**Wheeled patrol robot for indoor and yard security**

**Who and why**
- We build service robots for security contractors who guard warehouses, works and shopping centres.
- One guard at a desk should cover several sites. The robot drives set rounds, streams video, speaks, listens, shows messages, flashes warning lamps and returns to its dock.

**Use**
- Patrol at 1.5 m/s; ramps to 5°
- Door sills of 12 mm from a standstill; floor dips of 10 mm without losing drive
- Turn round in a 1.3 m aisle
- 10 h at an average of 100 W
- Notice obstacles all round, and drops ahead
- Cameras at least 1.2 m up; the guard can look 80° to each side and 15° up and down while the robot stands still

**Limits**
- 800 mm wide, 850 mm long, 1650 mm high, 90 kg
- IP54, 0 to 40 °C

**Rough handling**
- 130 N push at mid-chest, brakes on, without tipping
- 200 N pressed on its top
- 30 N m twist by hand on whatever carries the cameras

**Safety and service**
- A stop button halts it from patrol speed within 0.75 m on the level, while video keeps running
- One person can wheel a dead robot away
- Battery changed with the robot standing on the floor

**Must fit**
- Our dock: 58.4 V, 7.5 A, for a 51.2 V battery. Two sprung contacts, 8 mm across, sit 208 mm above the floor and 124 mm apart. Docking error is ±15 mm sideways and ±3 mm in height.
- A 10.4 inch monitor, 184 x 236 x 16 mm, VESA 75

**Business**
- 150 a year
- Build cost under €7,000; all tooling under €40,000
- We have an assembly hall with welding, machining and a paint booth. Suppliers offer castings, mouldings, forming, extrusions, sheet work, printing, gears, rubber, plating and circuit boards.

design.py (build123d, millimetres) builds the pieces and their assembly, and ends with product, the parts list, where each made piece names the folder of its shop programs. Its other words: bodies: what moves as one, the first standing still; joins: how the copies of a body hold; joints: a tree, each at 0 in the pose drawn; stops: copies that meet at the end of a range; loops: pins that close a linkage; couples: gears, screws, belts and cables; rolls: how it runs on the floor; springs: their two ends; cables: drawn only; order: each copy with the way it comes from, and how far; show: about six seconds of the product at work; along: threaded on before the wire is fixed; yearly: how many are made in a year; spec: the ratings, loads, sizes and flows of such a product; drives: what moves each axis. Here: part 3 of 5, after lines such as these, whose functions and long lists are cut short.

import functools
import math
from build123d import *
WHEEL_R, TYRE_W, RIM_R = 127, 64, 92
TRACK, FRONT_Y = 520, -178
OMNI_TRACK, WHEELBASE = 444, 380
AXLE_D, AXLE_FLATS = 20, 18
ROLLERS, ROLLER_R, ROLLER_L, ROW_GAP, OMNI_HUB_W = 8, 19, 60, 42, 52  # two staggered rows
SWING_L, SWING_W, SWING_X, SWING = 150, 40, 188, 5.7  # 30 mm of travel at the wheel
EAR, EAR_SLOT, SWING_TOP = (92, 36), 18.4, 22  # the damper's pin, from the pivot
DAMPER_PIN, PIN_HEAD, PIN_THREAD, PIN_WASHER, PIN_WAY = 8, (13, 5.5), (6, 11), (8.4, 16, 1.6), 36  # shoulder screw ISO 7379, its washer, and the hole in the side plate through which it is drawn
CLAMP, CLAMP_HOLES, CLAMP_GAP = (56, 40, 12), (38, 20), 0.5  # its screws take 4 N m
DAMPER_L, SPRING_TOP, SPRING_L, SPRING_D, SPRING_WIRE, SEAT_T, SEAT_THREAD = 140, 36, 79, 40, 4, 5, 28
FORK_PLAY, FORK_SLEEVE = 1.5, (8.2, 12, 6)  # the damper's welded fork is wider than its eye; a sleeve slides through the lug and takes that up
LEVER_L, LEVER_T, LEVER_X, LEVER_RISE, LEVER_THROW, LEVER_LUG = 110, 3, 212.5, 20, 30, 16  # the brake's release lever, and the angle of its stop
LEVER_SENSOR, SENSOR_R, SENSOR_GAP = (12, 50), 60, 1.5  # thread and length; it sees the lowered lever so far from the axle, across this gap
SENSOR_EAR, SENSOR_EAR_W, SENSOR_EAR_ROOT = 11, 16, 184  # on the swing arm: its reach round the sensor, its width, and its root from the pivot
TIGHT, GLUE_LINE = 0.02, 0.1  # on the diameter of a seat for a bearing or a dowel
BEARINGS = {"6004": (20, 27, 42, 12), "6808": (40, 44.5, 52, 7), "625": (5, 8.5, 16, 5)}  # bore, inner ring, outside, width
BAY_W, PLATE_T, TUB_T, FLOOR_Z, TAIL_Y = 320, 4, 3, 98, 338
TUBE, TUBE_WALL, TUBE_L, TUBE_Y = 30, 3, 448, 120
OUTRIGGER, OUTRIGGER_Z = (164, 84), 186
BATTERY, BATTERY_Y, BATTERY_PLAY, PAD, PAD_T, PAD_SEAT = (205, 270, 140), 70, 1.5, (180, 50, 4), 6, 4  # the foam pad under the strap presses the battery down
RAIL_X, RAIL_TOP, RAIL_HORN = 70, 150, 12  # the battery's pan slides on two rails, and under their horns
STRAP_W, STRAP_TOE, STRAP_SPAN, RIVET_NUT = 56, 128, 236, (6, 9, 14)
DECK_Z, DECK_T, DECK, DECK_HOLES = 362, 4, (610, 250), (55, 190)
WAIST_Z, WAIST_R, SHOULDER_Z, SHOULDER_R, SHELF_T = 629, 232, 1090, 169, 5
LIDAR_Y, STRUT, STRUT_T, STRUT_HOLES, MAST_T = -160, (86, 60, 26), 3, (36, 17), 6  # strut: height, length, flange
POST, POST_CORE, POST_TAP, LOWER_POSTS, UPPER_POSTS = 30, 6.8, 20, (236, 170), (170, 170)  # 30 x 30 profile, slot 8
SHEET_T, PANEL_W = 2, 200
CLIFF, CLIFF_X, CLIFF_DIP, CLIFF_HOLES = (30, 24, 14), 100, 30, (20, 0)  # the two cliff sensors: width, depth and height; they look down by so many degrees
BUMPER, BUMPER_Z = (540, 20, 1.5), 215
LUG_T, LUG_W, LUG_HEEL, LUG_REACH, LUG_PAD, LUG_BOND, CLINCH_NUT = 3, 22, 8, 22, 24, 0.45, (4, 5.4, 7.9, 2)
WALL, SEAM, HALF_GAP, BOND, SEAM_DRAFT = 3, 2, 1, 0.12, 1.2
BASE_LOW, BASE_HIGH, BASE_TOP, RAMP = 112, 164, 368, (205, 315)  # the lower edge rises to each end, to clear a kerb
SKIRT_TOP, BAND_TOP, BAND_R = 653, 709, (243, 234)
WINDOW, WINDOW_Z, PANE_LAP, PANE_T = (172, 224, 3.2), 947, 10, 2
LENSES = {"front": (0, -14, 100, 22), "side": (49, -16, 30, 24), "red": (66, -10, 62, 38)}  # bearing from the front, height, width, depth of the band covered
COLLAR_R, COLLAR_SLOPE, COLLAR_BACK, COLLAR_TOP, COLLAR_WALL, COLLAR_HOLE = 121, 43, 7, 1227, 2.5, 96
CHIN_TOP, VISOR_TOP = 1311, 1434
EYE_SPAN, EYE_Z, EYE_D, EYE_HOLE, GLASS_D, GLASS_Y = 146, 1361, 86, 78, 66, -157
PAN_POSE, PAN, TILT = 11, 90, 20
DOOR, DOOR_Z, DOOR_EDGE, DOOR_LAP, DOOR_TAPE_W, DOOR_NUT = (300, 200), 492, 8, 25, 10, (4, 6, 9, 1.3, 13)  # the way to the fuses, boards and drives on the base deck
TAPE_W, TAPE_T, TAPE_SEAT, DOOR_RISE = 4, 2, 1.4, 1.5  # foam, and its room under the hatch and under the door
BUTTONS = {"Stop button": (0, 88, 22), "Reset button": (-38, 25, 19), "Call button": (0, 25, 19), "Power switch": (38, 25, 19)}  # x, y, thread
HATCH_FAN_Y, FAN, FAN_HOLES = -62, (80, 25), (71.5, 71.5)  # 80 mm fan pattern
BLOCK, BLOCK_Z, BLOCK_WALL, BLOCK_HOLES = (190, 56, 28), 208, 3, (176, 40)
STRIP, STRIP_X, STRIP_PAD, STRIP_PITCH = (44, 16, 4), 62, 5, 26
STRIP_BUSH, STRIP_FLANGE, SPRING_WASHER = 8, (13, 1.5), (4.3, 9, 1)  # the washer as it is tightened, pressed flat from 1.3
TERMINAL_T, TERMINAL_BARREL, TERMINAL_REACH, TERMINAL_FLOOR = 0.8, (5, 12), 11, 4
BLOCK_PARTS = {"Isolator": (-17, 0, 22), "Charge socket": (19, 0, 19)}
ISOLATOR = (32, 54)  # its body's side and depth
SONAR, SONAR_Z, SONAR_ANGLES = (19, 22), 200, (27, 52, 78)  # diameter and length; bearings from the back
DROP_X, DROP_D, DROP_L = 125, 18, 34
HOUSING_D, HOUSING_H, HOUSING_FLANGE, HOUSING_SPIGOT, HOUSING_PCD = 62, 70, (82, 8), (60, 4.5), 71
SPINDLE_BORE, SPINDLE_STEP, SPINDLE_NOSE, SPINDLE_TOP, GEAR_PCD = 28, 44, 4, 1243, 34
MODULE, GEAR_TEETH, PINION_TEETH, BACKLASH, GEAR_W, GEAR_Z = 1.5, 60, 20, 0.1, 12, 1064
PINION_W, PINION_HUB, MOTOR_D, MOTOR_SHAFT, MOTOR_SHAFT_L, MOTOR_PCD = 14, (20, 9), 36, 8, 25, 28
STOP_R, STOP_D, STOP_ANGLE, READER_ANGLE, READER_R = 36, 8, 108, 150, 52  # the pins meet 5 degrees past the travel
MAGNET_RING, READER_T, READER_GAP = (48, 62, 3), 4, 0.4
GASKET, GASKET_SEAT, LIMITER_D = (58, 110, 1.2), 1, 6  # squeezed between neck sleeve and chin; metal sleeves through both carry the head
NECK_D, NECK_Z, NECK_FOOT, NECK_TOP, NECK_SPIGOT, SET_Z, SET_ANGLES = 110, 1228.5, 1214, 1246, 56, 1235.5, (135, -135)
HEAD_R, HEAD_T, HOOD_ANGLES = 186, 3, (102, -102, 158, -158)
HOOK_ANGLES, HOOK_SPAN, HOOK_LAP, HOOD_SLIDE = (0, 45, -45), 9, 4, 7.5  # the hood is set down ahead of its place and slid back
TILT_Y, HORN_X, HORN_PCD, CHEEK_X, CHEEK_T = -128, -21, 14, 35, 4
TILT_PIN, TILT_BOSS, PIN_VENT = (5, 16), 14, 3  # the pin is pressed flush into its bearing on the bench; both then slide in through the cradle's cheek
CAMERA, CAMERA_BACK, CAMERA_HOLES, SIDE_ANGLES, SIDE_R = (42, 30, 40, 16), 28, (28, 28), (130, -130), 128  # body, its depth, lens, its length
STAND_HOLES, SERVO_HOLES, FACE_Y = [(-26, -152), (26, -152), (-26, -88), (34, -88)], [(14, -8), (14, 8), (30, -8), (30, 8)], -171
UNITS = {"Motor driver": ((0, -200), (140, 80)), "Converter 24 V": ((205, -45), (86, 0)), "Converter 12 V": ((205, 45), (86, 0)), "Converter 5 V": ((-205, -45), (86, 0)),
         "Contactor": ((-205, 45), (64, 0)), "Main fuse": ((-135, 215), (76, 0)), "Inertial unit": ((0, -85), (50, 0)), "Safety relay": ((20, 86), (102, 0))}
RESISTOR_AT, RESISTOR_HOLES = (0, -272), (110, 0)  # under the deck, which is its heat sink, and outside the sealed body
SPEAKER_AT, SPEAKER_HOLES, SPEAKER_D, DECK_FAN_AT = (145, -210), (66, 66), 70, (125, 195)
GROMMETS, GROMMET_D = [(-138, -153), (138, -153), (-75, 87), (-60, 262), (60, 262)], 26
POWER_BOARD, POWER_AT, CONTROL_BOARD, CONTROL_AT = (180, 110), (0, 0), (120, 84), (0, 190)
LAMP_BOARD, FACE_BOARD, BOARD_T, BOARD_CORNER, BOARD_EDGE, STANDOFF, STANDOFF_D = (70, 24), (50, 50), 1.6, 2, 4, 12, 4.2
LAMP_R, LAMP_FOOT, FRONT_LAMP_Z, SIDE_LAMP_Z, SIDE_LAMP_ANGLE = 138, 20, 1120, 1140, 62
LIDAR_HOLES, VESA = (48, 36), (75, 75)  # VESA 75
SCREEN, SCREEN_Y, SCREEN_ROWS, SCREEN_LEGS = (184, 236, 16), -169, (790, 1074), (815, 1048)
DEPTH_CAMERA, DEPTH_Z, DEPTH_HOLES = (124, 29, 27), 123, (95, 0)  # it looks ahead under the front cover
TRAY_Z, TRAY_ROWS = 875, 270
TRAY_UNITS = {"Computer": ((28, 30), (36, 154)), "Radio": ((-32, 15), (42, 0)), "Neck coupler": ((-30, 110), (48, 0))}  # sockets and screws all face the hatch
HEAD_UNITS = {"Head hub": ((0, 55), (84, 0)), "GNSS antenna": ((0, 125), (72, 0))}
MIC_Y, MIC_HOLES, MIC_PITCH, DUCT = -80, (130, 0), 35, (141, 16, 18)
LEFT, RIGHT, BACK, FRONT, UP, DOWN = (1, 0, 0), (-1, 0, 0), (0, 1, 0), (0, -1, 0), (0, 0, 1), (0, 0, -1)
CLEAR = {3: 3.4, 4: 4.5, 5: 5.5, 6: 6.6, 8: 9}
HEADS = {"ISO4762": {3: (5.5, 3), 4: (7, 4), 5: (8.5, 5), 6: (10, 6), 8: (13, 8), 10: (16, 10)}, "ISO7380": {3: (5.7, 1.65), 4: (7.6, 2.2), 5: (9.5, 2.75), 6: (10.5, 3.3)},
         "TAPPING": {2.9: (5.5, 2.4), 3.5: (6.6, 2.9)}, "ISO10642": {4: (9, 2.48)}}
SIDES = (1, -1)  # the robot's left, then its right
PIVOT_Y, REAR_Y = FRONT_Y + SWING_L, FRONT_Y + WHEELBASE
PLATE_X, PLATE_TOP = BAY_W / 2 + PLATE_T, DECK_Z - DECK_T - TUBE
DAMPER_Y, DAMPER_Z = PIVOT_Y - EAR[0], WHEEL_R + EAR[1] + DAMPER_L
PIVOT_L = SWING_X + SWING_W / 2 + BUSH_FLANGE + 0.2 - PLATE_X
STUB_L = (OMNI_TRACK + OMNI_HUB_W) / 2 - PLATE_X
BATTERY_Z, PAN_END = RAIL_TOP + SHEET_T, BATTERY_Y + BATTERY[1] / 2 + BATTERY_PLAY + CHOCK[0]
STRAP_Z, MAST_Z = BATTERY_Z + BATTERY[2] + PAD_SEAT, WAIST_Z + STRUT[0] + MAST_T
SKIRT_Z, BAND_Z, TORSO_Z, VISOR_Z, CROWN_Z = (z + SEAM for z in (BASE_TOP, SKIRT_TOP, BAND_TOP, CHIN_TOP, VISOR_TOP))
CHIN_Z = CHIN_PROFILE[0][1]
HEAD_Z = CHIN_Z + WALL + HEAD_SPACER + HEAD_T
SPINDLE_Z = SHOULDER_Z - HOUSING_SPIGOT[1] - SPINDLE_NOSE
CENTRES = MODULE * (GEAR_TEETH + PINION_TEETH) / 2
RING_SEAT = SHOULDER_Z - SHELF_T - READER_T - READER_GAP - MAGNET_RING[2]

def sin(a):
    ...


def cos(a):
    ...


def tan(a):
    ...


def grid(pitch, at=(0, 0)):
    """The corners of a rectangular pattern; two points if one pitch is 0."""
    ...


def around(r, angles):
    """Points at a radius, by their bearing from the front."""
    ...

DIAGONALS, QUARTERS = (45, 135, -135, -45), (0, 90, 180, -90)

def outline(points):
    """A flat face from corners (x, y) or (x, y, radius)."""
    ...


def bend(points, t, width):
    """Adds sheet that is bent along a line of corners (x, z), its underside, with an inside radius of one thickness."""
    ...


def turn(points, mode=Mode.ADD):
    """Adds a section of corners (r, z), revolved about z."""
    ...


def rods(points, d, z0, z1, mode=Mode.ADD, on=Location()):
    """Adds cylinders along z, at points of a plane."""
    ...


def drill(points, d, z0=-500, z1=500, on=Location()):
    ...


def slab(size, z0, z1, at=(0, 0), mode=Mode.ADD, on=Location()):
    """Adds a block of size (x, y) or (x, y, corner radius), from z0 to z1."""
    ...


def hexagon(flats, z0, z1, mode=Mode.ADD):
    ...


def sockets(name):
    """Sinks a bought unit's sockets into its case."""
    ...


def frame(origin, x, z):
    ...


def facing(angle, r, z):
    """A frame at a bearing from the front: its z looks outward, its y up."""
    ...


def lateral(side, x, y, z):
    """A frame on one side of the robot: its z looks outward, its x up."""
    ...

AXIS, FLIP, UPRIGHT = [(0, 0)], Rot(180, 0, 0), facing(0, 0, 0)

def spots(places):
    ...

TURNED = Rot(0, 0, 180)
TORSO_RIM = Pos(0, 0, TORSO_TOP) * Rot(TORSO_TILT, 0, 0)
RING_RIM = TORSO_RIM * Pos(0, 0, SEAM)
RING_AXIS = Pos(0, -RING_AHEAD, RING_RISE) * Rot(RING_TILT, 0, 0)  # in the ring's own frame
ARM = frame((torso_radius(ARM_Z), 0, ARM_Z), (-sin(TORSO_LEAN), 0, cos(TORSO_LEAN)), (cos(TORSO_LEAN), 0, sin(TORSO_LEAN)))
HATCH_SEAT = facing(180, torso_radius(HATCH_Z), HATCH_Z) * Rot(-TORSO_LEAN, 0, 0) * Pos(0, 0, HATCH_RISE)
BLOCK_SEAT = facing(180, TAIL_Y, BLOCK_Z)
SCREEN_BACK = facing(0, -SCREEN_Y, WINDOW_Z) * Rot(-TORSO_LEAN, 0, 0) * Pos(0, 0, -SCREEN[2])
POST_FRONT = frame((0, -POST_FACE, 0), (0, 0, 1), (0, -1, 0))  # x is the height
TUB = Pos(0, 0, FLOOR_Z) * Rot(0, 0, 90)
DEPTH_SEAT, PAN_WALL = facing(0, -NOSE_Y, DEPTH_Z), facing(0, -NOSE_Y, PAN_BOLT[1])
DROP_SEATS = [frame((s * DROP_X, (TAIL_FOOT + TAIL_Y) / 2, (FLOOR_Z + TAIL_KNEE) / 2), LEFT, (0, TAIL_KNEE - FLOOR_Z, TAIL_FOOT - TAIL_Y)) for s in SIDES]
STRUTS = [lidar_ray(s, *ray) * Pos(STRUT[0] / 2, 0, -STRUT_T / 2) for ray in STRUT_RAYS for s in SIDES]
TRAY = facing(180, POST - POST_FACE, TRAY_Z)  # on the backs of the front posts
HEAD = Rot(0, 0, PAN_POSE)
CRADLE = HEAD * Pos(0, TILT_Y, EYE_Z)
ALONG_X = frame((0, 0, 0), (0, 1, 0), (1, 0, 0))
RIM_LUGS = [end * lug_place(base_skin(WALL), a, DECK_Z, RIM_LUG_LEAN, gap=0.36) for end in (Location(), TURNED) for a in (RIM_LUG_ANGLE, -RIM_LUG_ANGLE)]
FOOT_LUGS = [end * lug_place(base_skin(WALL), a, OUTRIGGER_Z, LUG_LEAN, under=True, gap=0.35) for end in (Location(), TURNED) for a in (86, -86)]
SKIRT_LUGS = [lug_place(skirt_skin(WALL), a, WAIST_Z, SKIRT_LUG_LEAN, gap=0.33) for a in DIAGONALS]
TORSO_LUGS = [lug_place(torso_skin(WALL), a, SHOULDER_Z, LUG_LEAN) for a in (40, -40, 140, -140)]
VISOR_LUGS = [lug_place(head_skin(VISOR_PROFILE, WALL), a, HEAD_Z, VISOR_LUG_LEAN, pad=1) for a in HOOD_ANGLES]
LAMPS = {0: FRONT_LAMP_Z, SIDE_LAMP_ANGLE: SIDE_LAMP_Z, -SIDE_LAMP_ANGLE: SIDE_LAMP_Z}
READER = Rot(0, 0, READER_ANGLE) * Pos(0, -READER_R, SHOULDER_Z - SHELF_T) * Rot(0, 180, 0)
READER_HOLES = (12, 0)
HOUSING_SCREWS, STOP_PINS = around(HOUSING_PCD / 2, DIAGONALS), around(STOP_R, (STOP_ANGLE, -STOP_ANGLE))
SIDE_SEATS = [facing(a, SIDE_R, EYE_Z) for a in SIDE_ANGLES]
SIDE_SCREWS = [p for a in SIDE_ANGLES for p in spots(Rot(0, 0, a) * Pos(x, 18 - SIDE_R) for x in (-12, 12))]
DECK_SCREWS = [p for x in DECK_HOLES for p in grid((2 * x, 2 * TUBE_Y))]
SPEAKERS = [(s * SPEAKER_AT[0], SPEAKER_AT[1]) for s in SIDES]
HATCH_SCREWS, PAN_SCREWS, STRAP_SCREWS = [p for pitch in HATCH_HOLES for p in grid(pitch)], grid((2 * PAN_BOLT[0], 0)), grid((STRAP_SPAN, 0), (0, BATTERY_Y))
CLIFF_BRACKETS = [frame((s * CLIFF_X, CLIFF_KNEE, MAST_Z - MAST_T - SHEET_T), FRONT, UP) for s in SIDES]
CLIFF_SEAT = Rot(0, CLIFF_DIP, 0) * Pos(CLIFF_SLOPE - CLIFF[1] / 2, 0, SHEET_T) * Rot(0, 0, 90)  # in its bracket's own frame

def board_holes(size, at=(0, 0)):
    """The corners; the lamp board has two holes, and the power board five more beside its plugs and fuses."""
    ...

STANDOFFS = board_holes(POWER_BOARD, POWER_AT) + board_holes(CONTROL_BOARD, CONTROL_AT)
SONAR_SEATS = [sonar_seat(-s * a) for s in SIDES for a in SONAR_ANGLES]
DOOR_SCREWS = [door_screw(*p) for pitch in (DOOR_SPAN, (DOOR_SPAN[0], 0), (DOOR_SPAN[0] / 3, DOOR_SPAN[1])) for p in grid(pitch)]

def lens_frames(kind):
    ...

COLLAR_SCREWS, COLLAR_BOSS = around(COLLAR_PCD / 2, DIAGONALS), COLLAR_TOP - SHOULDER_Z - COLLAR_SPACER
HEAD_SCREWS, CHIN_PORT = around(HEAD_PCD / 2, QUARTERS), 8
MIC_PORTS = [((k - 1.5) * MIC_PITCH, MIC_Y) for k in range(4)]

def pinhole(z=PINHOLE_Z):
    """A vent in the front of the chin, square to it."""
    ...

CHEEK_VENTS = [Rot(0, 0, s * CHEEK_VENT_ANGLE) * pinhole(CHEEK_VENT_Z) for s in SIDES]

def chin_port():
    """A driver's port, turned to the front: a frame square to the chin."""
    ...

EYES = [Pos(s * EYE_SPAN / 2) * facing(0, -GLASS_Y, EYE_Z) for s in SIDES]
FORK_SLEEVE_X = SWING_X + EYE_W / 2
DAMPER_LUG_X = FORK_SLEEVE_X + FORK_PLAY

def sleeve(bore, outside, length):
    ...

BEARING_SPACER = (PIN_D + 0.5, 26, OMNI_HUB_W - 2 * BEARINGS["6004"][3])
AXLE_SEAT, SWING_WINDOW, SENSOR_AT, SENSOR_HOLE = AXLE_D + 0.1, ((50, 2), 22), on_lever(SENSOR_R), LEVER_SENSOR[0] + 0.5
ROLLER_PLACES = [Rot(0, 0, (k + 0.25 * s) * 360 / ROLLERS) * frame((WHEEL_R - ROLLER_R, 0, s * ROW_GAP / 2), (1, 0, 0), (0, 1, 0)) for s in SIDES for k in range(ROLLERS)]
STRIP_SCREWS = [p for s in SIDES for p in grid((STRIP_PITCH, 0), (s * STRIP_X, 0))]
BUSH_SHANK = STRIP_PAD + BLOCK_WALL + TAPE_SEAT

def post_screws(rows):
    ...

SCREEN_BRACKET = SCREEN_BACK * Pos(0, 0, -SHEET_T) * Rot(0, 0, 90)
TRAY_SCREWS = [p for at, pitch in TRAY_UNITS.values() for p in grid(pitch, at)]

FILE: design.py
def spindle_section():
    """z = 0 is the lower end, which the gear is screwed to."""
    seat, bore, step, top = BEARINGS["6808"][0] / 2, SPINDLE_BORE / 2, SHOULDER_Z + HOUSING_H - SPINDLE_Z, SPINDLE_TOP - SPINDLE_Z
    nose = NECK_FOOT - 2 - SPINDLE_Z
    return [(bore + 0.5, 0), (seat - 0.5, 0), (seat, 0.5), (seat, step), (SPINDLE_STEP / 2, step), (SPINDLE_STEP / 2, nose), (seat - 0.02, nose), (seat - 0.02, top - 1), (seat - 1, top), (bore + 0.5, top), (bore, top - 0.5), (bore, 0.5)]


GEAR_SCREWS, DIMPLE = around(GEAR_PCD / 2, DIAGONALS), 1.5


def make_spindle():
    with BuildPart() as spindle:
        turn(spindle_section())
        drill(GEAR_SCREWS, 3, 0, 9)
        drill(GEAR_SCREWS, 2.5, 0, 12)
        for a in SET_ANGLES:  # the set screws clock the head in these seats
            drill(AXIS, 5.5, -DIMPLE, 2, facing(a, BEARINGS["6808"][0] / 2, SET_Z - SPINDLE_Z))
    return spindle.part


def involute(teeth):
    """The face of a 20 degree spur gear, with a tooth on +x."""
    pitch = MODULE * teeth / 2
    base, tip, root = pitch * cos(20), pitch + MODULE, pitch - 1.25 * MODULE

    def at(r, way, k):
        roll = math.acos(min(base / r, 1))
        a = 2 * math.pi * k / teeth + way * ((math.pi * MODULE / 2 - BACKLASH) / (2 * pitch) + tan(20) - math.radians(20) - math.tan(roll) + roll)
        return Vector(r * math.cos(a), r * math.sin(a))
    start, edges = max(base, root), []
    for k in range(teeth):
        edges += [Edge.make_three_point_arc(*(at(r, way, k) for r in (start, pitch, tip))) for way in SIDES]
        edges += [Edge.make_line(at(root, way, k), at(start, way, k)) for way in SIDES if start > root]
        edges += [Edge.make_line(at(tip, -1, k), at(tip, 1, k)), Edge.make_line(at(root, 1, k), at(root, -1, k + 1))]
    return Face(Wire(edges))


def gear_section(outside):
    """z = 0 is the underside. A step and a pilot seat the magnet ring; the hub's recess takes the spindle's end, and its rim holds the lower bearing."""
    floor, bore, seat, hub = SPINDLE_Z - GEAR_Z, SPINDLE_BORE / 2, BEARINGS["6808"][0] / 2 + 0.025, SPINDLE_STEP / 2
    pilot, step, low, high = MAGNET_RING[0] / 2 - 0.02, MAGNET_RING[1] / 2, RING_SEAT - GEAR_Z, RING_SEAT - GEAR_Z + MAGNET_RING[2]
    return [(bore + 0.5, 0), (outside, 0), (outside, GEAR_W), (step, GEAR_W), (step, low), (pilot, low), (pilot, high - 0.5), (pilot - 0.5, high), (hub, high),
            (hub, floor + SPINDLE_NOSE), (seat, floor + SPINDLE_NOSE), (seat, floor), (bore, floor), (bore, 0.5)]


def make_encoder_ring():
    bore, outside, high = MAGNET_RING[0] / 2, MAGNET_RING[1] / 2, MAGNET_RING[2]
    with BuildPart() as ring:
        turn([(bore + 0.5, 0), (outside, 0), (outside, high), (bore, high), (bore, 0.5)])
    return ring.part


def make_pan_gear():
    with BuildPart() as gear:
        extrude(involute(GEAR_TEETH), GEAR_W, dir=(0, 0, 1))
        rods(AXIS, SPINDLE_BORE + 4, 0, GEAR_W, Mode.SUBTRACT)
        turn(gear_section(STOP_R))
        drill(GEAR_SCREWS, CLEAR[3], -1, SPINDLE_Z - GEAR_Z)
        drill(around(STOP_R, [0]), STOP_D - TIGHT)
    return gear.part


PINION_SET = facing(90, PINION_HUB[0] / 2, -PINION_HUB[1] / 2)


def make_pinion():
    with BuildPart() as pinion:
        extrude(involute(PINION_TEETH), PINION_W, dir=(0, 0, 1))
        rods(AXIS, PINION_HUB[0], -PINION_HUB[1], 0)
        drill(AXIS, MOTOR_SHAFT)
        drill(AXIS, 4, -PINION_HUB[0] / 2, 1, PINION_SET)
    return pinion.part


def make_pan_motor():
    """Gearhead, motor and encoder; z = 0 is the mounting face."""
    with BuildPart() as motor:
        turn([(4.05, -2), (11, -2), (11, 0), (MOTOR_D / 2, 0), (MOTOR_D / 2, 38), (17, 38), (17, 40), (MOTOR_D / 2, 40), (MOTOR_D / 2, 82), (15, 82), (15, 96), (0, 96), (0, 12.1), (7.05, 12.1), (7.05, 5.9), (4.05, 5.9)])
        drill(around(MOTOR_PCD / 2, DIAGONALS), 3, 0, 7)
    return motor.part


def make_pan_motor_shaft():
    with BuildPart() as shaft:
        rods(AXIS, MOTOR_SHAFT - 0.02, -MOTOR_SHAFT_L, 6)
        rods(AXIS, 14, 6, 12)
        slab((4, 10), -MOTOR_SHAFT_L, -5, (MOTOR_SHAFT / 2 + 1, 0), Mode.SUBTRACT)  # flat for the set screw
    return shaft.part


def make_encoder_head():
    """Reads the magnet ring on the gear; it hangs under the shoulder plate."""
    with BuildPart() as reader:
        slab((22, 34, 2), 0, READER_T, (0, 11))
        drill(grid(READER_HOLES), CLEAR[3])
    return reader.part


def neck_section():
    """z = 0 is the chin's underside. The groove underneath laps over the collar's rain rim."""
    r, low, foot, top, socket = NECK_D / 2, NECK_Z - CHIN_Z, NECK_FOOT - CHIN_Z, NECK_TOP - CHIN_Z, SPINDLE_TOP - CHIN_Z
    seat, bore = BEARINGS["6808"][0] / 2, SPINDLE_BORE / 2
    return [(seat + 0.5, foot), (25.5, foot), (26, foot + 0.5), (26, low), (r - 1, low), (r - 0.5, low + 0.5), (r - 0.5, -3.5), (r + 1, -3.5), (r + 1, -GASKET_SEAT), (NECK_SPIGOT / 2, -GASKET_SEAT),
            (NECK_SPIGOT / 2, top - 0.5), (NECK_SPIGOT / 2 - 0.5, top), (bore + 0.5, top), (bore, top - 0.5), (bore, socket), (seat, socket), (seat, foot + 0.5)]


RAIN_GROOVE, NECK_WELL, SET_THREAD = (COLLAR_HOLE + 2.5, 6, 2.5), (8, 4.5), 14  # mean diameter, width, depth


def make_neck_sleeve():
    low, seat = NECK_Z - CHIN_Z, BEARINGS["6808"][0] / 2
    mean, wide, deep = RAIN_GROOVE
    with BuildPart() as neck:
        turn(neck_section())
        turn([((mean - wide) / 2, low), ((mean + wide) / 2, low), ((mean + wide) / 2, low + deep), ((mean - wide) / 2, low + deep)], Mode.SUBTRACT)
        drill(HEAD_SCREWS, CLEAR[4])
        drill(HEAD_SCREWS, NECK_WELL[0], low, low + NECK_WELL[1])
        for a in SET_ANGLES:
            drill(AXIS, 5, -2, SET_THREAD, facing(a, seat, SET_Z - CHIN_Z))
            drill(AXIS, 5.2, SET_THREAD, 50, facing(a, seat, SET_Z - CHIN_Z))
    return neck.part


def make_neck_gasket():
    with BuildPart() as gasket:
        add(sleeve(*GASKET))
        drill(HEAD_SCREWS, LIMITER_D + 0.2)
    return gasket.part


# ---- Inside the head
HEAD_UNIT_SCREWS = [p for at, pitch in HEAD_UNITS.values() for p in grid(pitch, at)]
HEAD_TAPS = STAND_HOLES + SIDE_SCREWS + HEAD_UNIT_SCREWS


def make_head_plate():
    with BuildPart() as plate:
        rods(AXIS, 2 * HEAD_R, 0, HEAD_T)
        drill(AXIS, 44)
        drill(HEAD_SCREWS + spots(VISOR_LUGS), CLEAR[4])
        drill(HEAD_TAPS, 3)
        drill(around(105, (75, -75)), 76)
    return plate.part


SERVO = (46, 28, 34)  # along y, high, along its shaft
SERVO_NOSE, STAND_WALL = 11, 6
SERVO_SIDE = Pos(0, 0, EYE_Z - HEAD_Z) * ALONG_X  # in the stand's frame, whose origin lies under the tilt axis
FACE_SEAT = facing(0, TILT_Y - FACE_Y, EYE_Z - HEAD_Z)
TILT_PIN_X = CHEEK_X + BEARINGS["625"][3] - TILT_PIN[1]  # the floor of the pin's seat


def make_tilt_stand():
    """Holds the servo, the pin of the cradle's far bearing, and the expression board between the eyes."""
    axis, face, x0 = EYE_Z - HEAD_Z, FACE_Y - TILT_Y, SERVO[2] / 2
    with BuildPart() as stand:
        slab((76, 80, 5), 0, 4, (3, 8))
        slab((FACE_BOARD[0], 12), 0, 4, (0, face + 10))
        slab((FACE_BOARD[0], 3), 0, axis + FACE_BOARD[1] / 2, (0, face + 5.5))
        rods(board_holes(FACE_BOARD), 7, -8, 0, on=FACE_SEAT)
        drill(board_holes(FACE_BOARD), 2.3, -8, 0, FACE_SEAT)
        extrude(SERVO_SIDE * Pos(0, 0, x0) * outline([(-13, -axis), (36, -axis), (36, 13, 4), (-13, 13, 13)]), STAND_WALL)
        rods(AXIS, TILT_BOSS, x0, CHEEK_X - 1, on=SERVO_SIDE)
        drill(AXIS, TILT_PIN[0] + GLUE_LINE, TILT_PIN_X, CHEEK_X, SERVO_SIDE)  # the pin is bonded in with epoxy
        drill(AXIS, PIN_VENT, x0, CHEEK_X, SERVO_SIDE)
        drill(SERVO_HOLES, CLEAR[3], x0, x0 + STAND_WALL, SERVO_SIDE)
        drill([(x, y - TILT_Y) for x, y in STAND_HOLES], CLEAR[3], -1, 4)
    return stand.part


def make_tilt_servo():
    """The origin is on its shaft, which lies along x."""
    with BuildPart() as servo:
        slab((*SERVO[:2], 3), -SERVO[2] / 2, SERVO[2] / 2, (SERVO[0] / 2 - SERVO_NOSE, 0), on=ALONG_X)
        drill(AXIS, 8.1, -SERVO[2] / 2, -10, ALONG_X)
        drill(AXIS, 12.1, -13.1, -9.9, ALONG_X)
        drill(SERVO_HOLES, 3, SERVO[2] / 2 - 6, SERVO[2] / 2, ALONG_X)
    return servo.part


HORN_SCREWS = around(HORN_PCD / 2, DIAGONALS)


def make_tilt_horn():
    with BuildPart() as horn:
        rods(AXIS, 21, HORN_X, -SERVO[2] / 2 - 0.3, on=ALONG_X)
        rods(AXIS, 8, HORN_X, -13, on=ALONG_X)
        rods(AXIS, 12, -13, -10, on=ALONG_X)
        drill(HORN_SCREWS, 3, HORN_X, -SERVO[2] / 2, ALONG_X)
    return horn.part


EYE_SEATS = [Pos(s * EYE_SPAN / 2) * facing(0, -CAMERA_BACK, 0) for s in SIDES]

def make_camera_cradle():
    """Carries both eye cameras; the origin is the middle of the tilt axis."""
    half, reach = CAMERA[0] / 2, (EYE_SPAN + CAMERA[0]) / 2
    _, _, outside, wide = BEARINGS["625"]
    cheek = outline([(-12, -12, 11), (CAMERA_BACK + CHEEK_T, -half), (CAMERA_BACK + CHEEK_T, half), (14, 32), (-12, 32, 4)])
    with BuildPart() as cradle:
        for s in SIDES:
            extrude(ALONG_X * Pos(0, 0, s * (CHEEK_X + CHEEK_T / 2)) * cheek, CHEEK_T / 2, both=True)
            slab((reach - CHEEK_X, CHEEK_T), -half, half, (s * (reach + CHEEK_X) / 2, CAMERA_BACK + CHEEK_T / 2))
        slab((2 * CHEEK_X, 20), 26, 32, (0, 2))
        rods(AXIS, 22, -CHEEK_X, HORN_X, on=ALONG_X)
        drill(HORN_SCREWS, CLEAR[3], -50, HORN_X, ALONG_X)
        drill(HORN_SCREWS, 6, -50, HORN_X - 5, ALONG_X)
        rods(AXIS, outside + 6, CHEEK_X, CHEEK_X + wide, on=ALONG_X)
        drill(AXIS, outside + GLUE_LINE, 0, 60, ALONG_X)  # the bearing is bonded in with epoxy
        for seat in EYE_SEATS:
            drill(grid(CAMERA_HOLES), CLEAR[3], -5, 0, seat)
            drill(AXIS, 14, -5, 0, seat)
    return cradle.part


def make_camera():
    """z = 0 is its back."""
    side, deep, lens_d, lens_l = CAMERA
    r, front = lens_d / 2, deep + lens_l
    with BuildPart() as camera:
        slab((side, side, 4), 0, deep)
        turn([(0, deep), (r, deep), (r, front, 1), (r - 3, front), (r - 3, front - 2), (r - 8, front - 2), (r - 10, front - 5), (0, front - 5)])
        with Locations((0, 0, front - 16)):
            Sphere(14.5)
        drill(grid(CAMERA_HOLES), 3, 0, 7)
        sockets("Camera")
    return camera.part


def make_camera_bracket():
    """An angle for a side camera; x points outward from the camera's back."""
    own = frame((0, -SIDE_R, HEAD_Z), (0, -1, 0), (0, 0, 1)).inverse() * facing(0, SIDE_R, EYE_Z)
    with BuildPart() as bracket:
        bend([(-26, 0), (0, 0), (0, EYE_Z - HEAD_Z + CAMERA[0] / 2)], SHEET_T, CAMERA[0])
        drill(grid((0, 24), (-18, 0)), CLEAR[3], -1, 3)
        drill(grid(CAMERA_HOLES), CLEAR[3], -3, 1, own)
        drill(AXIS, 14, -3, 1, own)
    return bracket.part


# ---- Boards, drawn bare
def board(size):
    with BuildPart() as card:
        slab((*size, BOARD_CORNER), 0, BOARD_T)
        drill(board_holes(size), 3.2)
    return card.part


def make_power_board():
    return board(POWER_BOARD)


def make_control_board():
    return board(CONTROL_BOARD)


def make_lamp_board():
    return board(LAMP_BOARD)


def make_face_board():
    return board(FACE_BOARD)


# ---- Bought units, by their outsides
def cased(size, pitch, hole=CLEAR[4], fins=0, ports=None):
    """A case of (length, width, height) on a 2 mm foot with screw holes."""
    long, wide, high = size
    with BuildPart() as case:
        slab((pitch[0] + 11, max(pitch[1] + 11, 0.5 * wide), 3), 0, 2)
        slab((long, wide, 3), 0, high)
        if fins:
            with Locations((0, 0, high)), GridLocations((long - 8) / fins, 0, fins, 1):
                Box(4, wide, 12, mode=Mode.SUBTRACT)
        drill(grid(pitch), hole)
        if ports:
            sockets(ports)
    return case.part


def make_motor_driver():
    with BuildPart() as driver:
        add(cased((128, 94, 34), UNITS["Motor driver"][1], fins=14))
        slab((114, 8), 6, 20, (0, 51))  # its row of plugs
        sockets("Motor driver")
    return driver.part


def make_brake_resistor():
    return cased((98, 46, 26), RESISTOR_HOLES, ports="Brake resistor")


def make_converter():
    return cased((74, 74, 32), UNITS["Converter 24 V"][1], fins=8, ports="Converter")


def make_contactor():
    with BuildPart() as contactor:
        add(cased((48, 48, 8), UNITS["Contactor"][1]))
        rods(AXIS, 46, 8, 52)
        rods(grid((0, 24)), 10, 52, 62)
    return contactor.part


def make_main_fuse():
    return cased((64, 26, 24), UNITS["Main fuse"][1], ports="Main fuse")


def make_inertial_unit():
    return cased((38, 36, 16), UNITS["Inertial unit"][1], ports="Inertial unit")


def make_safety_relay():
    return cased((90, 45, 24), UNITS["Safety relay"][1], ports="Safety relay")


def make_neck_coupler():
    return cased((36, 18, 20), TRAY_UNITS["Neck coupler"][1], ports="Neck coupler")


def make_head_hub():
    return cased((72, 16, 30), HEAD_UNITS["Head hub"][1], CLEAR[3], ports="Head hub")


def make_gnss_antenna():
    with BuildPart() as antenna:
        slab((82, 16, 4), 0, 2)
        turn([(0, 0), (30, 0), (30, 22, 10), (0, 24)])
        drill(grid(HEAD_UNITS["GNSS antenna"][1]), CLEAR[3])
        rods([(0, 8)], 6.4, 29, 38, on=UPRIGHT)  # SMA socket
    return antenna.part


def make_microphone_array():
    """Its four sealed ports look down."""
    with BuildPart() as array:
        add(cased((118, 16, 8), MIC_HOLES, CLEAR[3]))
        drill([(x, 0) for x, _ in MIC_PORTS], 2, 0, 1.5)
    return array.part


def make_speaker():
    """z = 0 is its flange's face; the cone looks down."""
    with BuildPart() as speaker:
        slab((78, 78, 8), 0, 2)
        turn([(0, 2), (36, 2), (22, 22), (26, 22), (26, 38), (0, 38)])
        turn([(0, 0), (33, 0), (12, 14), (0, 10)], Mode.SUBTRACT)
        drill(grid(SPEAKER_HOLES), CLEAR[4])
    return speaker.part


def make_fan():
    """Frame and impeller as one. It blows along z, out past its struts."""
    side, deep = FAN
    with BuildPart() as fan:  # its guard and its filter mat, which on the hatch slides into the cowl from below, are left out
        slab((side, side, 5), 0, deep)
        drill(AXIS, side - 4)
        rods(AXIS, 32, 2, deep)
        slab((side, 4), deep - 3, deep)
        slab((4, side), deep - 3, deep)
        add([Rot(0, 0, k * 360 / 7) * Pos(0, 0, 11) * Rot(50, 0, 0) * Solid.make_box(24, 20, 1, Plane((11, -10, 0))) for k in range(7)])
        drill(grid(FAN_HOLES), 4)
    return fan.part


def make_lidar():
    with BuildPart() as lidar:
        slab((65, 65, 8), 0, 36)
        turn([(0, 36), (24, 36), (22, 60, 18), (0, 60)])
        rods([(0, 14)], 15, -45, -30, on=UPRIGHT)
        drill(grid(LIDAR_HOLES), 3, 0, 7)
    return lidar.part


def make_depth_camera():
    wide, high, deep = DEPTH_CAMERA
    with BuildPart() as camera:
        slab((wide, high, 12), 0, deep)
        drill([(x, 0) for x in (-47.5, -12, 12, 47.5)], 11, deep - 1, deep)
        drill(grid(DEPTH_HOLES), 4, 0, 7)
        sockets("Depth camera")
    return camera.part


def make_sonar():
    """z = 0 is the cover's outside."""
    r, long = SONAR[0] / 2, SONAR[1]
    with BuildPart() as sonar:
        turn([(0, -long), (r - 0.5, -long), (r, 0.5 - long), (r, 0), (r + 2, 0), (r + 2, 0.6), (r, 1.5), (r - 2, 1.5), (r - 2, 1), (0, 1)])
    return sonar.part


def make_drop_sensor():
    return panel_part(DROP_D, [(12, 0), (12, 4), (7, 4), (7, 3), (0, 3)], DROP_L)


def make_cliff_sensor():
    """It looks along -y, through the waist band: from 8 to 52 degrees down, and 30 to each side."""
    wide, deep, high = CLIFF
    with BuildPart() as sensor:
        slab((wide, deep, 2), 0, high)
        drill(grid((12, 0), (0, high / 2)), 7, deep / 2 - 0.5, deep / 2, UPRIGHT)  # windows of emitter and receiver
        drill(grid(CLIFF_HOLES), 3, 0, 6)
        sockets("Cliff sensor")
    return sensor.part


def make_screen():
    """z = 0 is its back."""
    with BuildPart() as screen:
        slab((*SCREEN[:2], 4), 0, SCREEN[2])
        slab((160, 213), SCREEN[2] - 0.5, SCREEN[2], mode=Mode.SUBTRACT)
        drill(grid(VESA), 4, 0, 8)
        sockets("Screen")
    return screen.part


def make_computer():
    """It stands on its back like a book, with fins on both sides and all sockets in front."""
    with BuildPart() as computer:
        add(cased((56, 140, 110), TRAY_UNITS["Computer"][1], ports="Computer"))
        with Locations((0, 0, 55)), GridLocations(56, 0, 2, 1), Locations(*[(0, 0, 9 * k) for k in range(-5, 6)]):
            Box(12, 140, 5, mode=Mode.SUBTRACT)
    return computer.part


def make_radio():
    with BuildPart() as radio:
        add(cased((30, 110, 70), TRAY_UNITS["Radio"][1], ports="Radio"))
        rods(grid((0, 40), (0, 35)), 10, 54, 120, on=UPRIGHT)  # antennas
    return radio.part


def panel_part(d, head, depth):
    """A part for a round panel hole: z = 0 is the panel's face, head its section (r, z) above it."""
    with BuildPart() as part:
        turn([(0, -depth), (d / 2 - 1.5, -depth), (d / 2 - 1.5, -14), (d / 2, -14), (d / 2, 0), *head])
    return part.part


def make_stop_button():
    return panel_part(22, [(15, 0), (15, 6), (10, 6), (10, 14), (20, 16), (20, 24, 4), (0, 27)], 44)


def make_push_button():
    return panel_part(19, [(11, 0), (11, 1), (9.5, 2), (8, 2), (8, 1.5), (0, 1.5)], 32)


def make_isolator():
    """Its body lies behind the panel, and its nut in front."""
    side, deep = ISOLATOR
    with BuildPart() as switch:
        slab((side, side, 4), -BLOCK_WALL - deep, -BLOCK_WALL)
        rods(AXIS, BLOCK_PARTS["Isolator"][2], -BLOCK_WALL, 3.5)
        slab((6, 20, 2), 3.5, 9)
    return switch.part


def make_charge_socket():
    return panel_part(19, [(12, 0), (12, 3), (10, 3), (10, 7, 1), (0, 7)], 28)


def make_grommet():
    r = GROMMET_D / 2
    with BuildPart() as grommet:
        turn([(r - 1.5, -DECK_T - 3), (r - 0.5, -DECK_T - 3), (r + 0.7, -DECK_T - 0.5), (r + 0.7, -DECK_T), (r, -DECK_T), (r, 0), (r + 2, 0), (r + 2, 2, 1), (r - 1.5, 2, 1)])
    return grommet.part


# ---- Standard parts
def make_screw(name):
    kind, size = name.split()
    d, length = map(float, size.lstrip("M").split("x"))
    r, tip = d / 2, min(0.12 * d, 0.6)
    shank = [(0, -length), (0.3 if kind == "TAPPING" else r - tip, -length), (r, (0.8 * d if kind == "TAPPING" else tip) - length)]
    wide, high = HEADS[kind][d] if kind in HEADS else (d, 0)
    w = wide / 2
    head = {"ISO4762": [(r, 0), (w, 0), (w, 0.9 * high), (0.9 * w, high), (0, high)], "ISO7380": [(r, 0), (w, 0), (w, 0.15 * high), (0.8 * w, 0.7 * high, r), (0.45 * w, high), (0, high)],
            "TAPPING": [(r, 0), (w, 0), (w, 0.58 * high), (0.65 * w, high), (0, high)], "ISO10642": [(r, r - w), (w, 0), (0, 0)], "ISO4026": [(r, 0), (0, 0)]}[kind]
    top = head[-1][1]
    with BuildPart() as screw:
        turn(shank + head)
        hexagon({"ISO4762": 0.8, "ISO4026": 0.5}.get(kind, 0.6) * d, top - 0.45 * d, top, Mode.SUBTRACT)
    return screw.part


def make_nut(d, flats, high, collar=0):
    with BuildPart() as nut:
        hexagon(flats, 0, high)
        if collar:
            turn([(0, high), (0.47 * flats, high), (0.4 * flats, high + collar), (0, high + collar)])
        drill(AXIS, d)
    return nut.part


def make_spacer(length):
    with BuildPart() as spacer:
        hexagon(8, 0, length)
        drill(AXIS, 4, 0, 12)
        drill(AXIS, 4, length - 12, length)
    return spacer.part


def make_insert():
    with BuildPart() as insert:
        turn([(2, -6), (2.5, -6), (2.5, 0), (2, 0)])
    return insert.part


def make_clinch_nut(d, shank, body, high):
    with BuildPart() as nut:
        turn([(d / 2, -0.9), (shank / 2, -0.9), (shank / 2, 0), (body / 2, 0), (body / 2, high), (d / 2, high)])
    return nut.part


def make_rivet_nut():
    d, shank, long = RIVET_NUT
    with BuildPart() as nut:  # as it goes in: setting it raises a collar under the tube's wall
        turn([(d / 2, -long), (shank / 2, -long), (shank / 2, 0), (d / 2 + 0.8, 0), (d / 2 + 0.8, -long / 2), (d / 2, -long / 2)])
    return nut.part


def make_door_nut():
    """A closed rivet nut; z = 0 is the top of its head."""
    d, shank, head, high, long = DOOR_NUT
    with BuildPart() as nut:  # as it goes in: setting it raises a collar behind the skirt
        turn([(0, -long), (shank / 2, -long), (shank / 2, -high), (head / 2, -high), (head / 2, 0), (d / 2 + 0.3, 0), (d / 2 + 0.3, -long / 3), (d / 2, -long / 3), (d / 2, 1 - long), (0, 1 - long)])
    return nut.part


def make_dowel(d, length):
    with BuildPart() as dowel:
        turn([(0, 0), (0.4 * d, 0), (d / 2, 0.1 * d), (d / 2, length - 0.1 * d), (0.4 * d, length), (0, length)])
    return dowel.part


def make_inner_ring(name):
    bore, ring, _, wide = BEARINGS[name]
    return sleeve(bore, ring, wide)


def make_outer_ring(name):
    """With its balls and seals."""
    _, ring, outside, wide = BEARINGS[name]
    a, b, c = ring / 2 + 0.05, (ring + 2 * outside) / 6, outside / 2
    with BuildPart() as race:
        turn([(a, 0.3), (b, 0.3), (b, 0), (c, 0), (c, wide), (b, wide), (b, wide - 0.3), (a, wide - 0.3)])
    return race.part


# ---- Where every copy sits
def on(points, z, base=Location(), turned=Location()):
    return [base * Pos(x, y, z) * turned for x, y in points]


def both(x, y, z=WHEEL_R):
    return [lateral(s, x, y, z) for s in SIDES]


def up(places, z, turned=Location()):
    return [p * Pos(0, 0, z) * turned for p in places]


DECK_UNDER, WAIST_UNDER, SHOULDER_UNDER, HEAD_UNDER = DECK_Z - DECK_T, WAIST_Z - SHELF_T, SHOULDER_Z - SHELF_T, HEAD_Z - HEAD_T
ARMS, OMNIS = [ARM, TURNED * ARM], both(OMNI_TRACK / 2, REAR_Y)
DAMPERS = [Pos(s * SWING_X, DAMPER_Y, DAMPER_Z) for s in SIDES]
CLAMPS = [Pos(s * SWING_X, FRONT_Y, WHEEL_R - AXLE_FLATS / 2) * Rot(0, 0, 90) for s in SIDES]
WHEEL_BEARINGS = [hub * Pos(0, 0, z) for hub in OMNIS for z in (-OMNI_HUB_W / 2, OMNI_HUB_W / 2 - BEARINGS["6004"][3])]
NECK_BEARINGS = [Pos(0, 0, z) for z in (SPINDLE_Z + SPINDLE_NOSE, SHOULDER_Z + HOUSING_H - BEARINGS["6808"][3])]
PINION = Pos(0, CENTRES) * Rot(0, 0, 6.5 * 360 / PINION_TEETH - PAN_POSE * GEAR_TEETH / PINION_TEETH)  # its set screw looks to the back
PINION_SEAT = PINION * Pos(0, 0, GEAR_Z + (PINION_W + GEAR_W) / 2) * FLIP
STAND = HEAD * Pos(0, TILT_Y, HEAD_Z)
TILT_BEARING = [CRADLE * ALONG_X * Pos(0, 0, CHEEK_X)]
LAMP_SEATS = [facing(a, LAMP_R, z) for a, z in LAMPS.items()]
SLOT_NUTS = on(post_screws(SCREEN_ROWS), 0, POST_FRONT, Rot(0, 0, 90)) + on(grid((UPPER_POSTS[0], TRAY_ROWS)), 0, TRAY)
MAST_UNDER, HATCH_FAN = MAST_Z - MAST_T, HATCH_SEAT * Pos(0, HATCH_FAN_Y)
DOOR_SEAT, CHIN = Pos(0, 0, DOOR_Z), HEAD * Pos(0, 0, CHIN_Z)
WASHER_T = 4
PIN_WASHERS = up(both(SWING_X - SWING_W / 2, DAMPER_Y, DAMPER_Z - DAMPER_L), 0, FLIP)
SENSOR_YZ = (PIVOT_Y - SENSOR_AT[0], WHEEL_R + SENSOR_AT[1])
CLIFF_SEATS = [p * CLIFF_SEAT for p in CLIFF_BRACKETS]
STRIP_BUSHES = on(STRIP_SCREWS, BLOCK[2] + STRIP_PAD, BLOCK_SEAT)
BUSH_ENDS = up(STRIP_BUSHES, -BUSH_SHANK - STRIP_FLANGE[1], FLIP)
TERMINALS = [BUSH_ENDS[1] * TURNED, BUSH_ENDS[2]]  # plus and minus, each on its strip's outer screw
STRIP_WASHERS = [p * Pos(0, 0, TERMINAL_T * (abs(x) > STRIP_X)) for p, (x, _) in zip(BUSH_ENDS, STRIP_SCREWS)]

PLACES = {
    "Tub": [TUB],
    "Battery rail": [Pos(s * RAIL_X - TUB_T / 2) * ALONG_X for s in SIDES],
    "Side plate": [Pos(x) * ALONG_X for x in (BAY_W / 2, -PLATE_X)],
    "Cross tube": [Pos(0, y, PLATE_TOP + TUBE / 2) for y in (-TUBE_Y, TUBE_Y)],
    "Damper lug": both(DAMPER_LUG_X, DAMPER_Y, DAMPER_Z),
    "Outrigger": [end * Pos(PLATE_X, 0, OUTRIGGER_Z) for end in (Location(), TURNED)],
    "Cross bar": [lateral(1, 0, y, WHEEL_R) for y in (PIVOT_Y, REAR_Y)],
    "Pivot pin": both(PLATE_X, PIVOT_Y),
    "Swing arm": [frame((s * SWING_X, PIVOT_Y, WHEEL_R), (0, -1, 0), (-1, 0, 0)) for s in SIDES],
    "Bush": [p * end * Pos(0, 0, SWING_W / 2) for p in both(SWING_X, PIVOT_Y) for end in (Location(), FLIP)],
    "End washer": both(PLATE_X + PIVOT_L, PIVOT_Y) + both(PLATE_X + STUB_L, REAR_Y),
    "Damper body": DAMPERS,
    "Damper rod": DAMPERS,
    "Spring": up(DAMPERS, -SPRING_TOP - SPRING_L),
    "Spring seat": up(DAMPERS, -SPRING_TOP - SPRING_L - SEAT_T),
    "Damper pin washer": PIN_WASHERS,
    "Damper pin": up(PIN_WASHERS, PIN_WASHER[2]),
    "Damper pin nut": both(SWING_X + SWING_W / 2, DAMPER_Y, DAMPER_Z - DAMPER_L),
    "Damper nut": up(both(BAY_W / 2, DAMPER_Y, DAMPER_Z), 0, FLIP),
    "Fork sleeve": both(FORK_SLEEVE_X, DAMPER_Y, DAMPER_Z),
    "Hub stator": both(TRACK / 2, FRONT_Y),
    "Hub rotor": both(TRACK / 2, FRONT_Y),
    "Tyre": both(TRACK / 2, FRONT_Y),
    "Brake lever": [frame((s * LEVER_X, FRONT_Y, WHEEL_R), (0, -cos(LEVER_RISE), sin(LEVER_RISE)), RIGHT) for s in SIDES],
    "Lever sensor": both(LEVER_X - LEVER_T / 2 - SENSOR_GAP, *SENSOR_YZ),
    "Lever sensor nut": [p * end * Pos(0, 0, SENSOR_EAR_W / 2) for p in both(SWING_X, *SENSOR_YZ) for end in (Location(), FLIP)],
    "Axle clamp": CLAMPS,
    "Stub axle": both(PLATE_X, REAR_Y),
    "Omni hub": OMNIS,
    "Omni roller": [hub * p for hub in OMNIS for p in ROLLER_PLACES],
    "Wheel bearing inner": WHEEL_BEARINGS,
    "Wheel bearing outer": WHEEL_BEARINGS,
    "Bearing spacer": up(OMNIS, -BEARING_SPACER[2] / 2),
    "Battery chock": [frame((0, BATTERY_Y - s * (BATTERY[1] / 2 + BATTERY_PLAY), BATTERY_Z), (0, s, 0), UP) for s in SIDES],
    "Pan nut": on(PAN_SCREWS, -TUB_T, PAN_WALL, FLIP) + on(STRAP_SCREWS, RAIL_TOP, turned=FLIP),
    "Battery pan": [Pos(0, 0, RAIL_TOP - FLOOR_Z) * TUB],
    "Battery pad": [Pos(0, BATTERY_Y, STRAP_Z - PAD_T)],
    "Battery": [Pos(0, BATTERY_Y, BATTERY_Z)],
    "Battery strap": [Pos(0, BATTERY_Y, STRAP_Z)],
    "Drop sensor": DROP_SEATS,
    "Drop sensor nut": up(DROP_SEATS, -TUB_T, FLIP),
    "Charge block": [BLOCK_SEAT],
    "Charge strip": on(grid((2 * STRIP_X, 0)), BLOCK[2] + STRIP_PAD, BLOCK_SEAT),
    "Strip bush": STRIP_BUSHES,
    "Strip seal": up(STRIP_BUSHES, -BUSH_SHANK),
    "Ring terminal": TERMINALS,
    "Strip washer": STRIP_WASHERS,
    "Strip nut": up(STRIP_WASHERS, SPRING_WASHER[2]),
    **{name: on([(x, y)], BLOCK[2], BLOCK_SEAT) for name, (x, y, _) in BLOCK_PARTS.items()},
    "Isolator nut": on([BLOCK_PARTS["Isolator"][:2]], BLOCK[2], BLOCK_SEAT),
    "Charge socket nut": on([BLOCK_PARTS["Charge socket"][:2]], BLOCK[2] - BLOCK_WALL, BLOCK_SEAT, FLIP),
    "Rivet nut": on(DECK_SCREWS, DECK_UNDER),
    "Base deck": [Pos(0, 0, DECK_UNDER)],
    "Deck seal": [Pos(0, 0, DECK_UNDER)],
    "Standoff": on(STANDOFFS, DECK_UNDER),
    "Grommet": on(GROMMETS, DECK_Z),
    **{name: on([at], DECK_Z) for name, (at, _) in UNITS.items()},
    "Brake resistor": on([RESISTOR_AT], DECK_UNDER, turned=FLIP),
    "Speaker": on(SPEAKERS, DECK_Z),
    "Fan": on([DECK_FAN_AT], DECK_Z) + up([HATCH_FAN], -FAN[1]),  # the deck's fan blows in and the hatch's out: 7 L/s, which takes 70 W away at 8 K
    "Power board": on([POWER_AT], DECK_UNDER + STANDOFF),
    "Control board": on([CONTROL_AT], DECK_UNDER + STANDOFF),
    "Lower post": on(grid(LOWER_POSTS), DECK_Z),
    "Waist deck": [Pos(0, 0, WAIST_UNDER)],
    "Lidar": [Pos(0, LIDAR_Y, WAIST_Z)],
    "Strut": STRUTS,
    "Mast deck": [Pos(0, 0, MAST_UNDER)],
    "Cliff bracket": CLIFF_BRACKETS,
    "Cliff sensor": CLIFF_SEATS,
    "Upper post": on(grid(UPPER_POSTS), MAST_Z),
    "Slot nut": SLOT_NUTS,
    "Screen bracket": [SCREEN_BRACKET],
    "Screen": [SCREEN_BACK],
    "Depth camera": [DEPTH_SEAT],
    "Computer tray": [TRAY],
    "Tray nut": on(TRAY_SCREWS, 0, TRAY, FLIP),
    **{name: on([at], SHEET_T, TRAY) for name, (at, _) in TRAY_UNITS.items()},
    "Shoulder plate": [Pos(0, 0, SHOULDER_UNDER)],
    "Stop pin": on(STOP_PINS, SHOULDER_Z - 12),
    "Neck housing": [Pos(0, 0, SHOULDER_Z)],
    "Neck bearing inner": NECK_BEARINGS,
    "Neck bearing outer": NECK_BEARINGS,
    "Neck spacer": up(NECK_BEARINGS[:1], BEARINGS["6808"][3]),
    "Spindle": [HEAD * Pos(0, 0, SPINDLE_Z)],
    "Pan gear": [HEAD * Pos(0, 0, GEAR_Z)],
    "Gear pin": on(around(STOP_R, [0]), GEAR_Z, HEAD),
    "Encoder ring": [Pos(0, 0, RING_SEAT)],
    "Encoder head": [READER],
    "Pan motor": [Pos(0, CENTRES, SHOULDER_Z)],
    "Pan motor shaft": up([PINION], SHOULDER_Z),
    "Pinion": [PINION_SEAT],
    "Collar spacer": on(COLLAR_SCREWS, SHOULDER_Z),
    "Front lamp bracket": [Pos(0, -LAMP_R, SHOULDER_Z)],
    "Side lamp bracket": [Rot(0, 0, s * SIDE_LAMP_ANGLE) * Pos(0, -LAMP_R, SHOULDER_Z) for s in SIDES],
    "Lamp board": LAMP_SEATS,
    "Base front": [Pos(0, 0, BASE_TOP)],
    "Bumper sensor": [Pos(0, 0, BUMPER_Z)],
    "Base rear": [TURNED * Pos(0, 0, BASE_TOP)],
    "Sonar": [TURNED * Pos(0, 0, BASE_TOP) * p for p in SONAR_SEATS],
    "Rim lug": RIM_LUGS,
    "Rim nut": up(RIM_LUGS, LUG_T),
    "Shell lug": FOOT_LUGS + TORSO_LUGS,
    "Base seal": [Pos(0, 0, BASE_TOP)],
    "Skirt": [Pos(0, 0, SKIRT_Z)],
    "Skirt lug": SKIRT_LUGS,
    "Door nut": [DOOR_SEAT * p for p in up(DOOR_SCREWS, DOOR_RISE)],
    "Door seal": [DOOR_SEAT],
    "Skirt door": [DOOR_SEAT],
    "Skirt seal": [Pos(0, 0, SKIRT_TOP)],
    "Waist band": [Pos(0, 0, BAND_Z)],
    "Band seal": [Pos(0, 0, BAND_TOP)],
    "Torso front": [Pos(0, 0, TORSO_Z)],
    "Torso rear": [Pos(0, 0, TORSO_Z)],
    "Screen pane": [Pos(0, 0, WINDOW_Z)],
    "Seam strap": ARMS,
    "Side seal": ARMS,
    "Arm": ARMS,
    "Arm tip": ARMS,
    "Hatch frame": [HATCH_SEAT],
    "Hatch insert": on(HATCH_SCREWS, 0, HATCH_SEAT),
    "Hatch seal": up([HATCH_SEAT], -TAPE_SEAT),
    "Hatch": [HATCH_SEAT],
    "Rain cowl": up([HATCH_FAN], SHEET_T),
    **{name: on([(x, y)], SHEET_T, HATCH_SEAT) for name, (x, y, _) in BUTTONS.items()},
    **{name + " nut": on([(x, y)], 0, HATCH_SEAT, FLIP) for name, (x, y, _) in BUTTONS.items()},
    "Shoulder seal": [TORSO_RIM * Pos(0, -5.5)],
    "Shoulder ring": [RING_RIM],
    **{kind.title() + " lens": [RING_RIM * RING_AXIS * p for p in lens_frames(kind)] for kind in LENSES},
    "Collar": [Pos(0, 0, COLLAR_TOP)],
    "Neck sleeve": [CHIN],
    "Neck gasket": [HEAD * Pos(0, 0, CHIN_Z - GASKET_SEAT)],
    "Chin": [CHIN],
    "Limiter": on(HEAD_SCREWS, -GASKET_SEAT, CHIN),
    "Port patch": [CHIN * Rot(0, 0, math.degrees(math.atan2(x, -y))) * chin_port() for x, y in spots(VISOR_LUGS)],

    "Vent patch": [CHIN * pinhole()],
    "Cheek patch": [CHIN * p for p in CHEEK_VENTS],
    "Head spacer": on(HEAD_SCREWS, CHIN_Z + WALL, HEAD),
    "Head plate": [HEAD * Pos(0, 0, HEAD_UNDER)],
    "Sound duct": [CHIN],
    "Microphone array": on([(0, MIC_Y)], DUCT[2], CHIN),
    **{name: on([at], HEAD_Z, HEAD) for name, (at, _) in HEAD_UNITS.items()},
    "Tilt stand": [STAND],
    "Tilt servo": [CRADLE],
    "Tilt horn": [CRADLE],
    "Tilt bearing inner": TILT_BEARING,
    "Tilt bearing outer": TILT_BEARING,
    "Camera cradle": [CRADLE],
    "Tilt pin": up([CRADLE * ALONG_X], TILT_PIN_X),
    "Camera": [CRADLE * p for p in EYE_SEATS] + [HEAD * p for p in SIDE_SEATS],
    "Camera bracket": [HEAD * Rot(0, 0, a) * frame((0, -SIDE_R, HEAD_Z), (0, -1, 0), (0, 0, 1)) for a in SIDE_ANGLES],
    "Face board": [STAND * FACE_SEAT],
    "Chin seal": [Pos(0, 0, CHIN_TOP)],
    "Visor": [HEAD * Pos(0, 0, VISOR_Z)],
    "Visor lug": [HEAD * p for p in VISOR_LUGS],
    "Visor hook": [HEAD * Rot(0, 0, a) * Pos(0, 0, HEAD_UNDER) for a in HOOK_ANGLES],
    "Clinch nut": up([HEAD * p for p in VISOR_LUGS], SHEET_T),
    "Left eye ring": [HEAD * EYES[0]],
    "Right eye ring": [HEAD * EYES[1]],
    "Eye glass": [HEAD * p for p in EYES],
    "Crown seal": [Pos(0, 0, VISOR_TOP)],
    "Crown": [HEAD * Pos(0, 0, CROWN_Z)],
}

SCREWS = {  # every machine screw has a nylon locking patch, and those in the weather are stainless
    "Pivot bolt": ("ISO4762 M10x80", both(PLATE_X + PIVOT_L + WASHER_T, PIVOT_Y)),
    "Axle bolt": ("ISO4762 M10x120", both(PLATE_X + STUB_L + WASHER_T, REAR_Y)),
    "Damper bolt": ("ISO4762 M8x70", both(FORK_SLEEVE_X + FORK_SLEEVE[2], DAMPER_Y, DAMPER_Z)),
    "Clamp screw": ("ISO4762 M6x40", [p for c in CLAMPS for p in on(grid(CLAMP_HOLES), AXLE_FLATS / 2 + SWING_TOP, c)]),
    "Pan screw": ("ISO7380 M6x12", on(PAN_SCREWS, SHEET_T, PAN_WALL)),
    "Strap screw": ("ISO7380 M6x8", on(STRAP_SCREWS, BATTERY_Z + SHEET_T)),
    "Block screw": ("TAPPING 2.9x13", on(grid(BLOCK_HOLES), -TUB_T, BLOCK_SEAT, FLIP)),
    "Strip screw": ("ISO10642 M4x25", on(STRIP_SCREWS, BLOCK[2] + STRIP_PAD + STRIP[2], BLOCK_SEAT)),
    "Deck screw": ("ISO4762 M6x20", on(DECK_SCREWS, DECK_Z)),
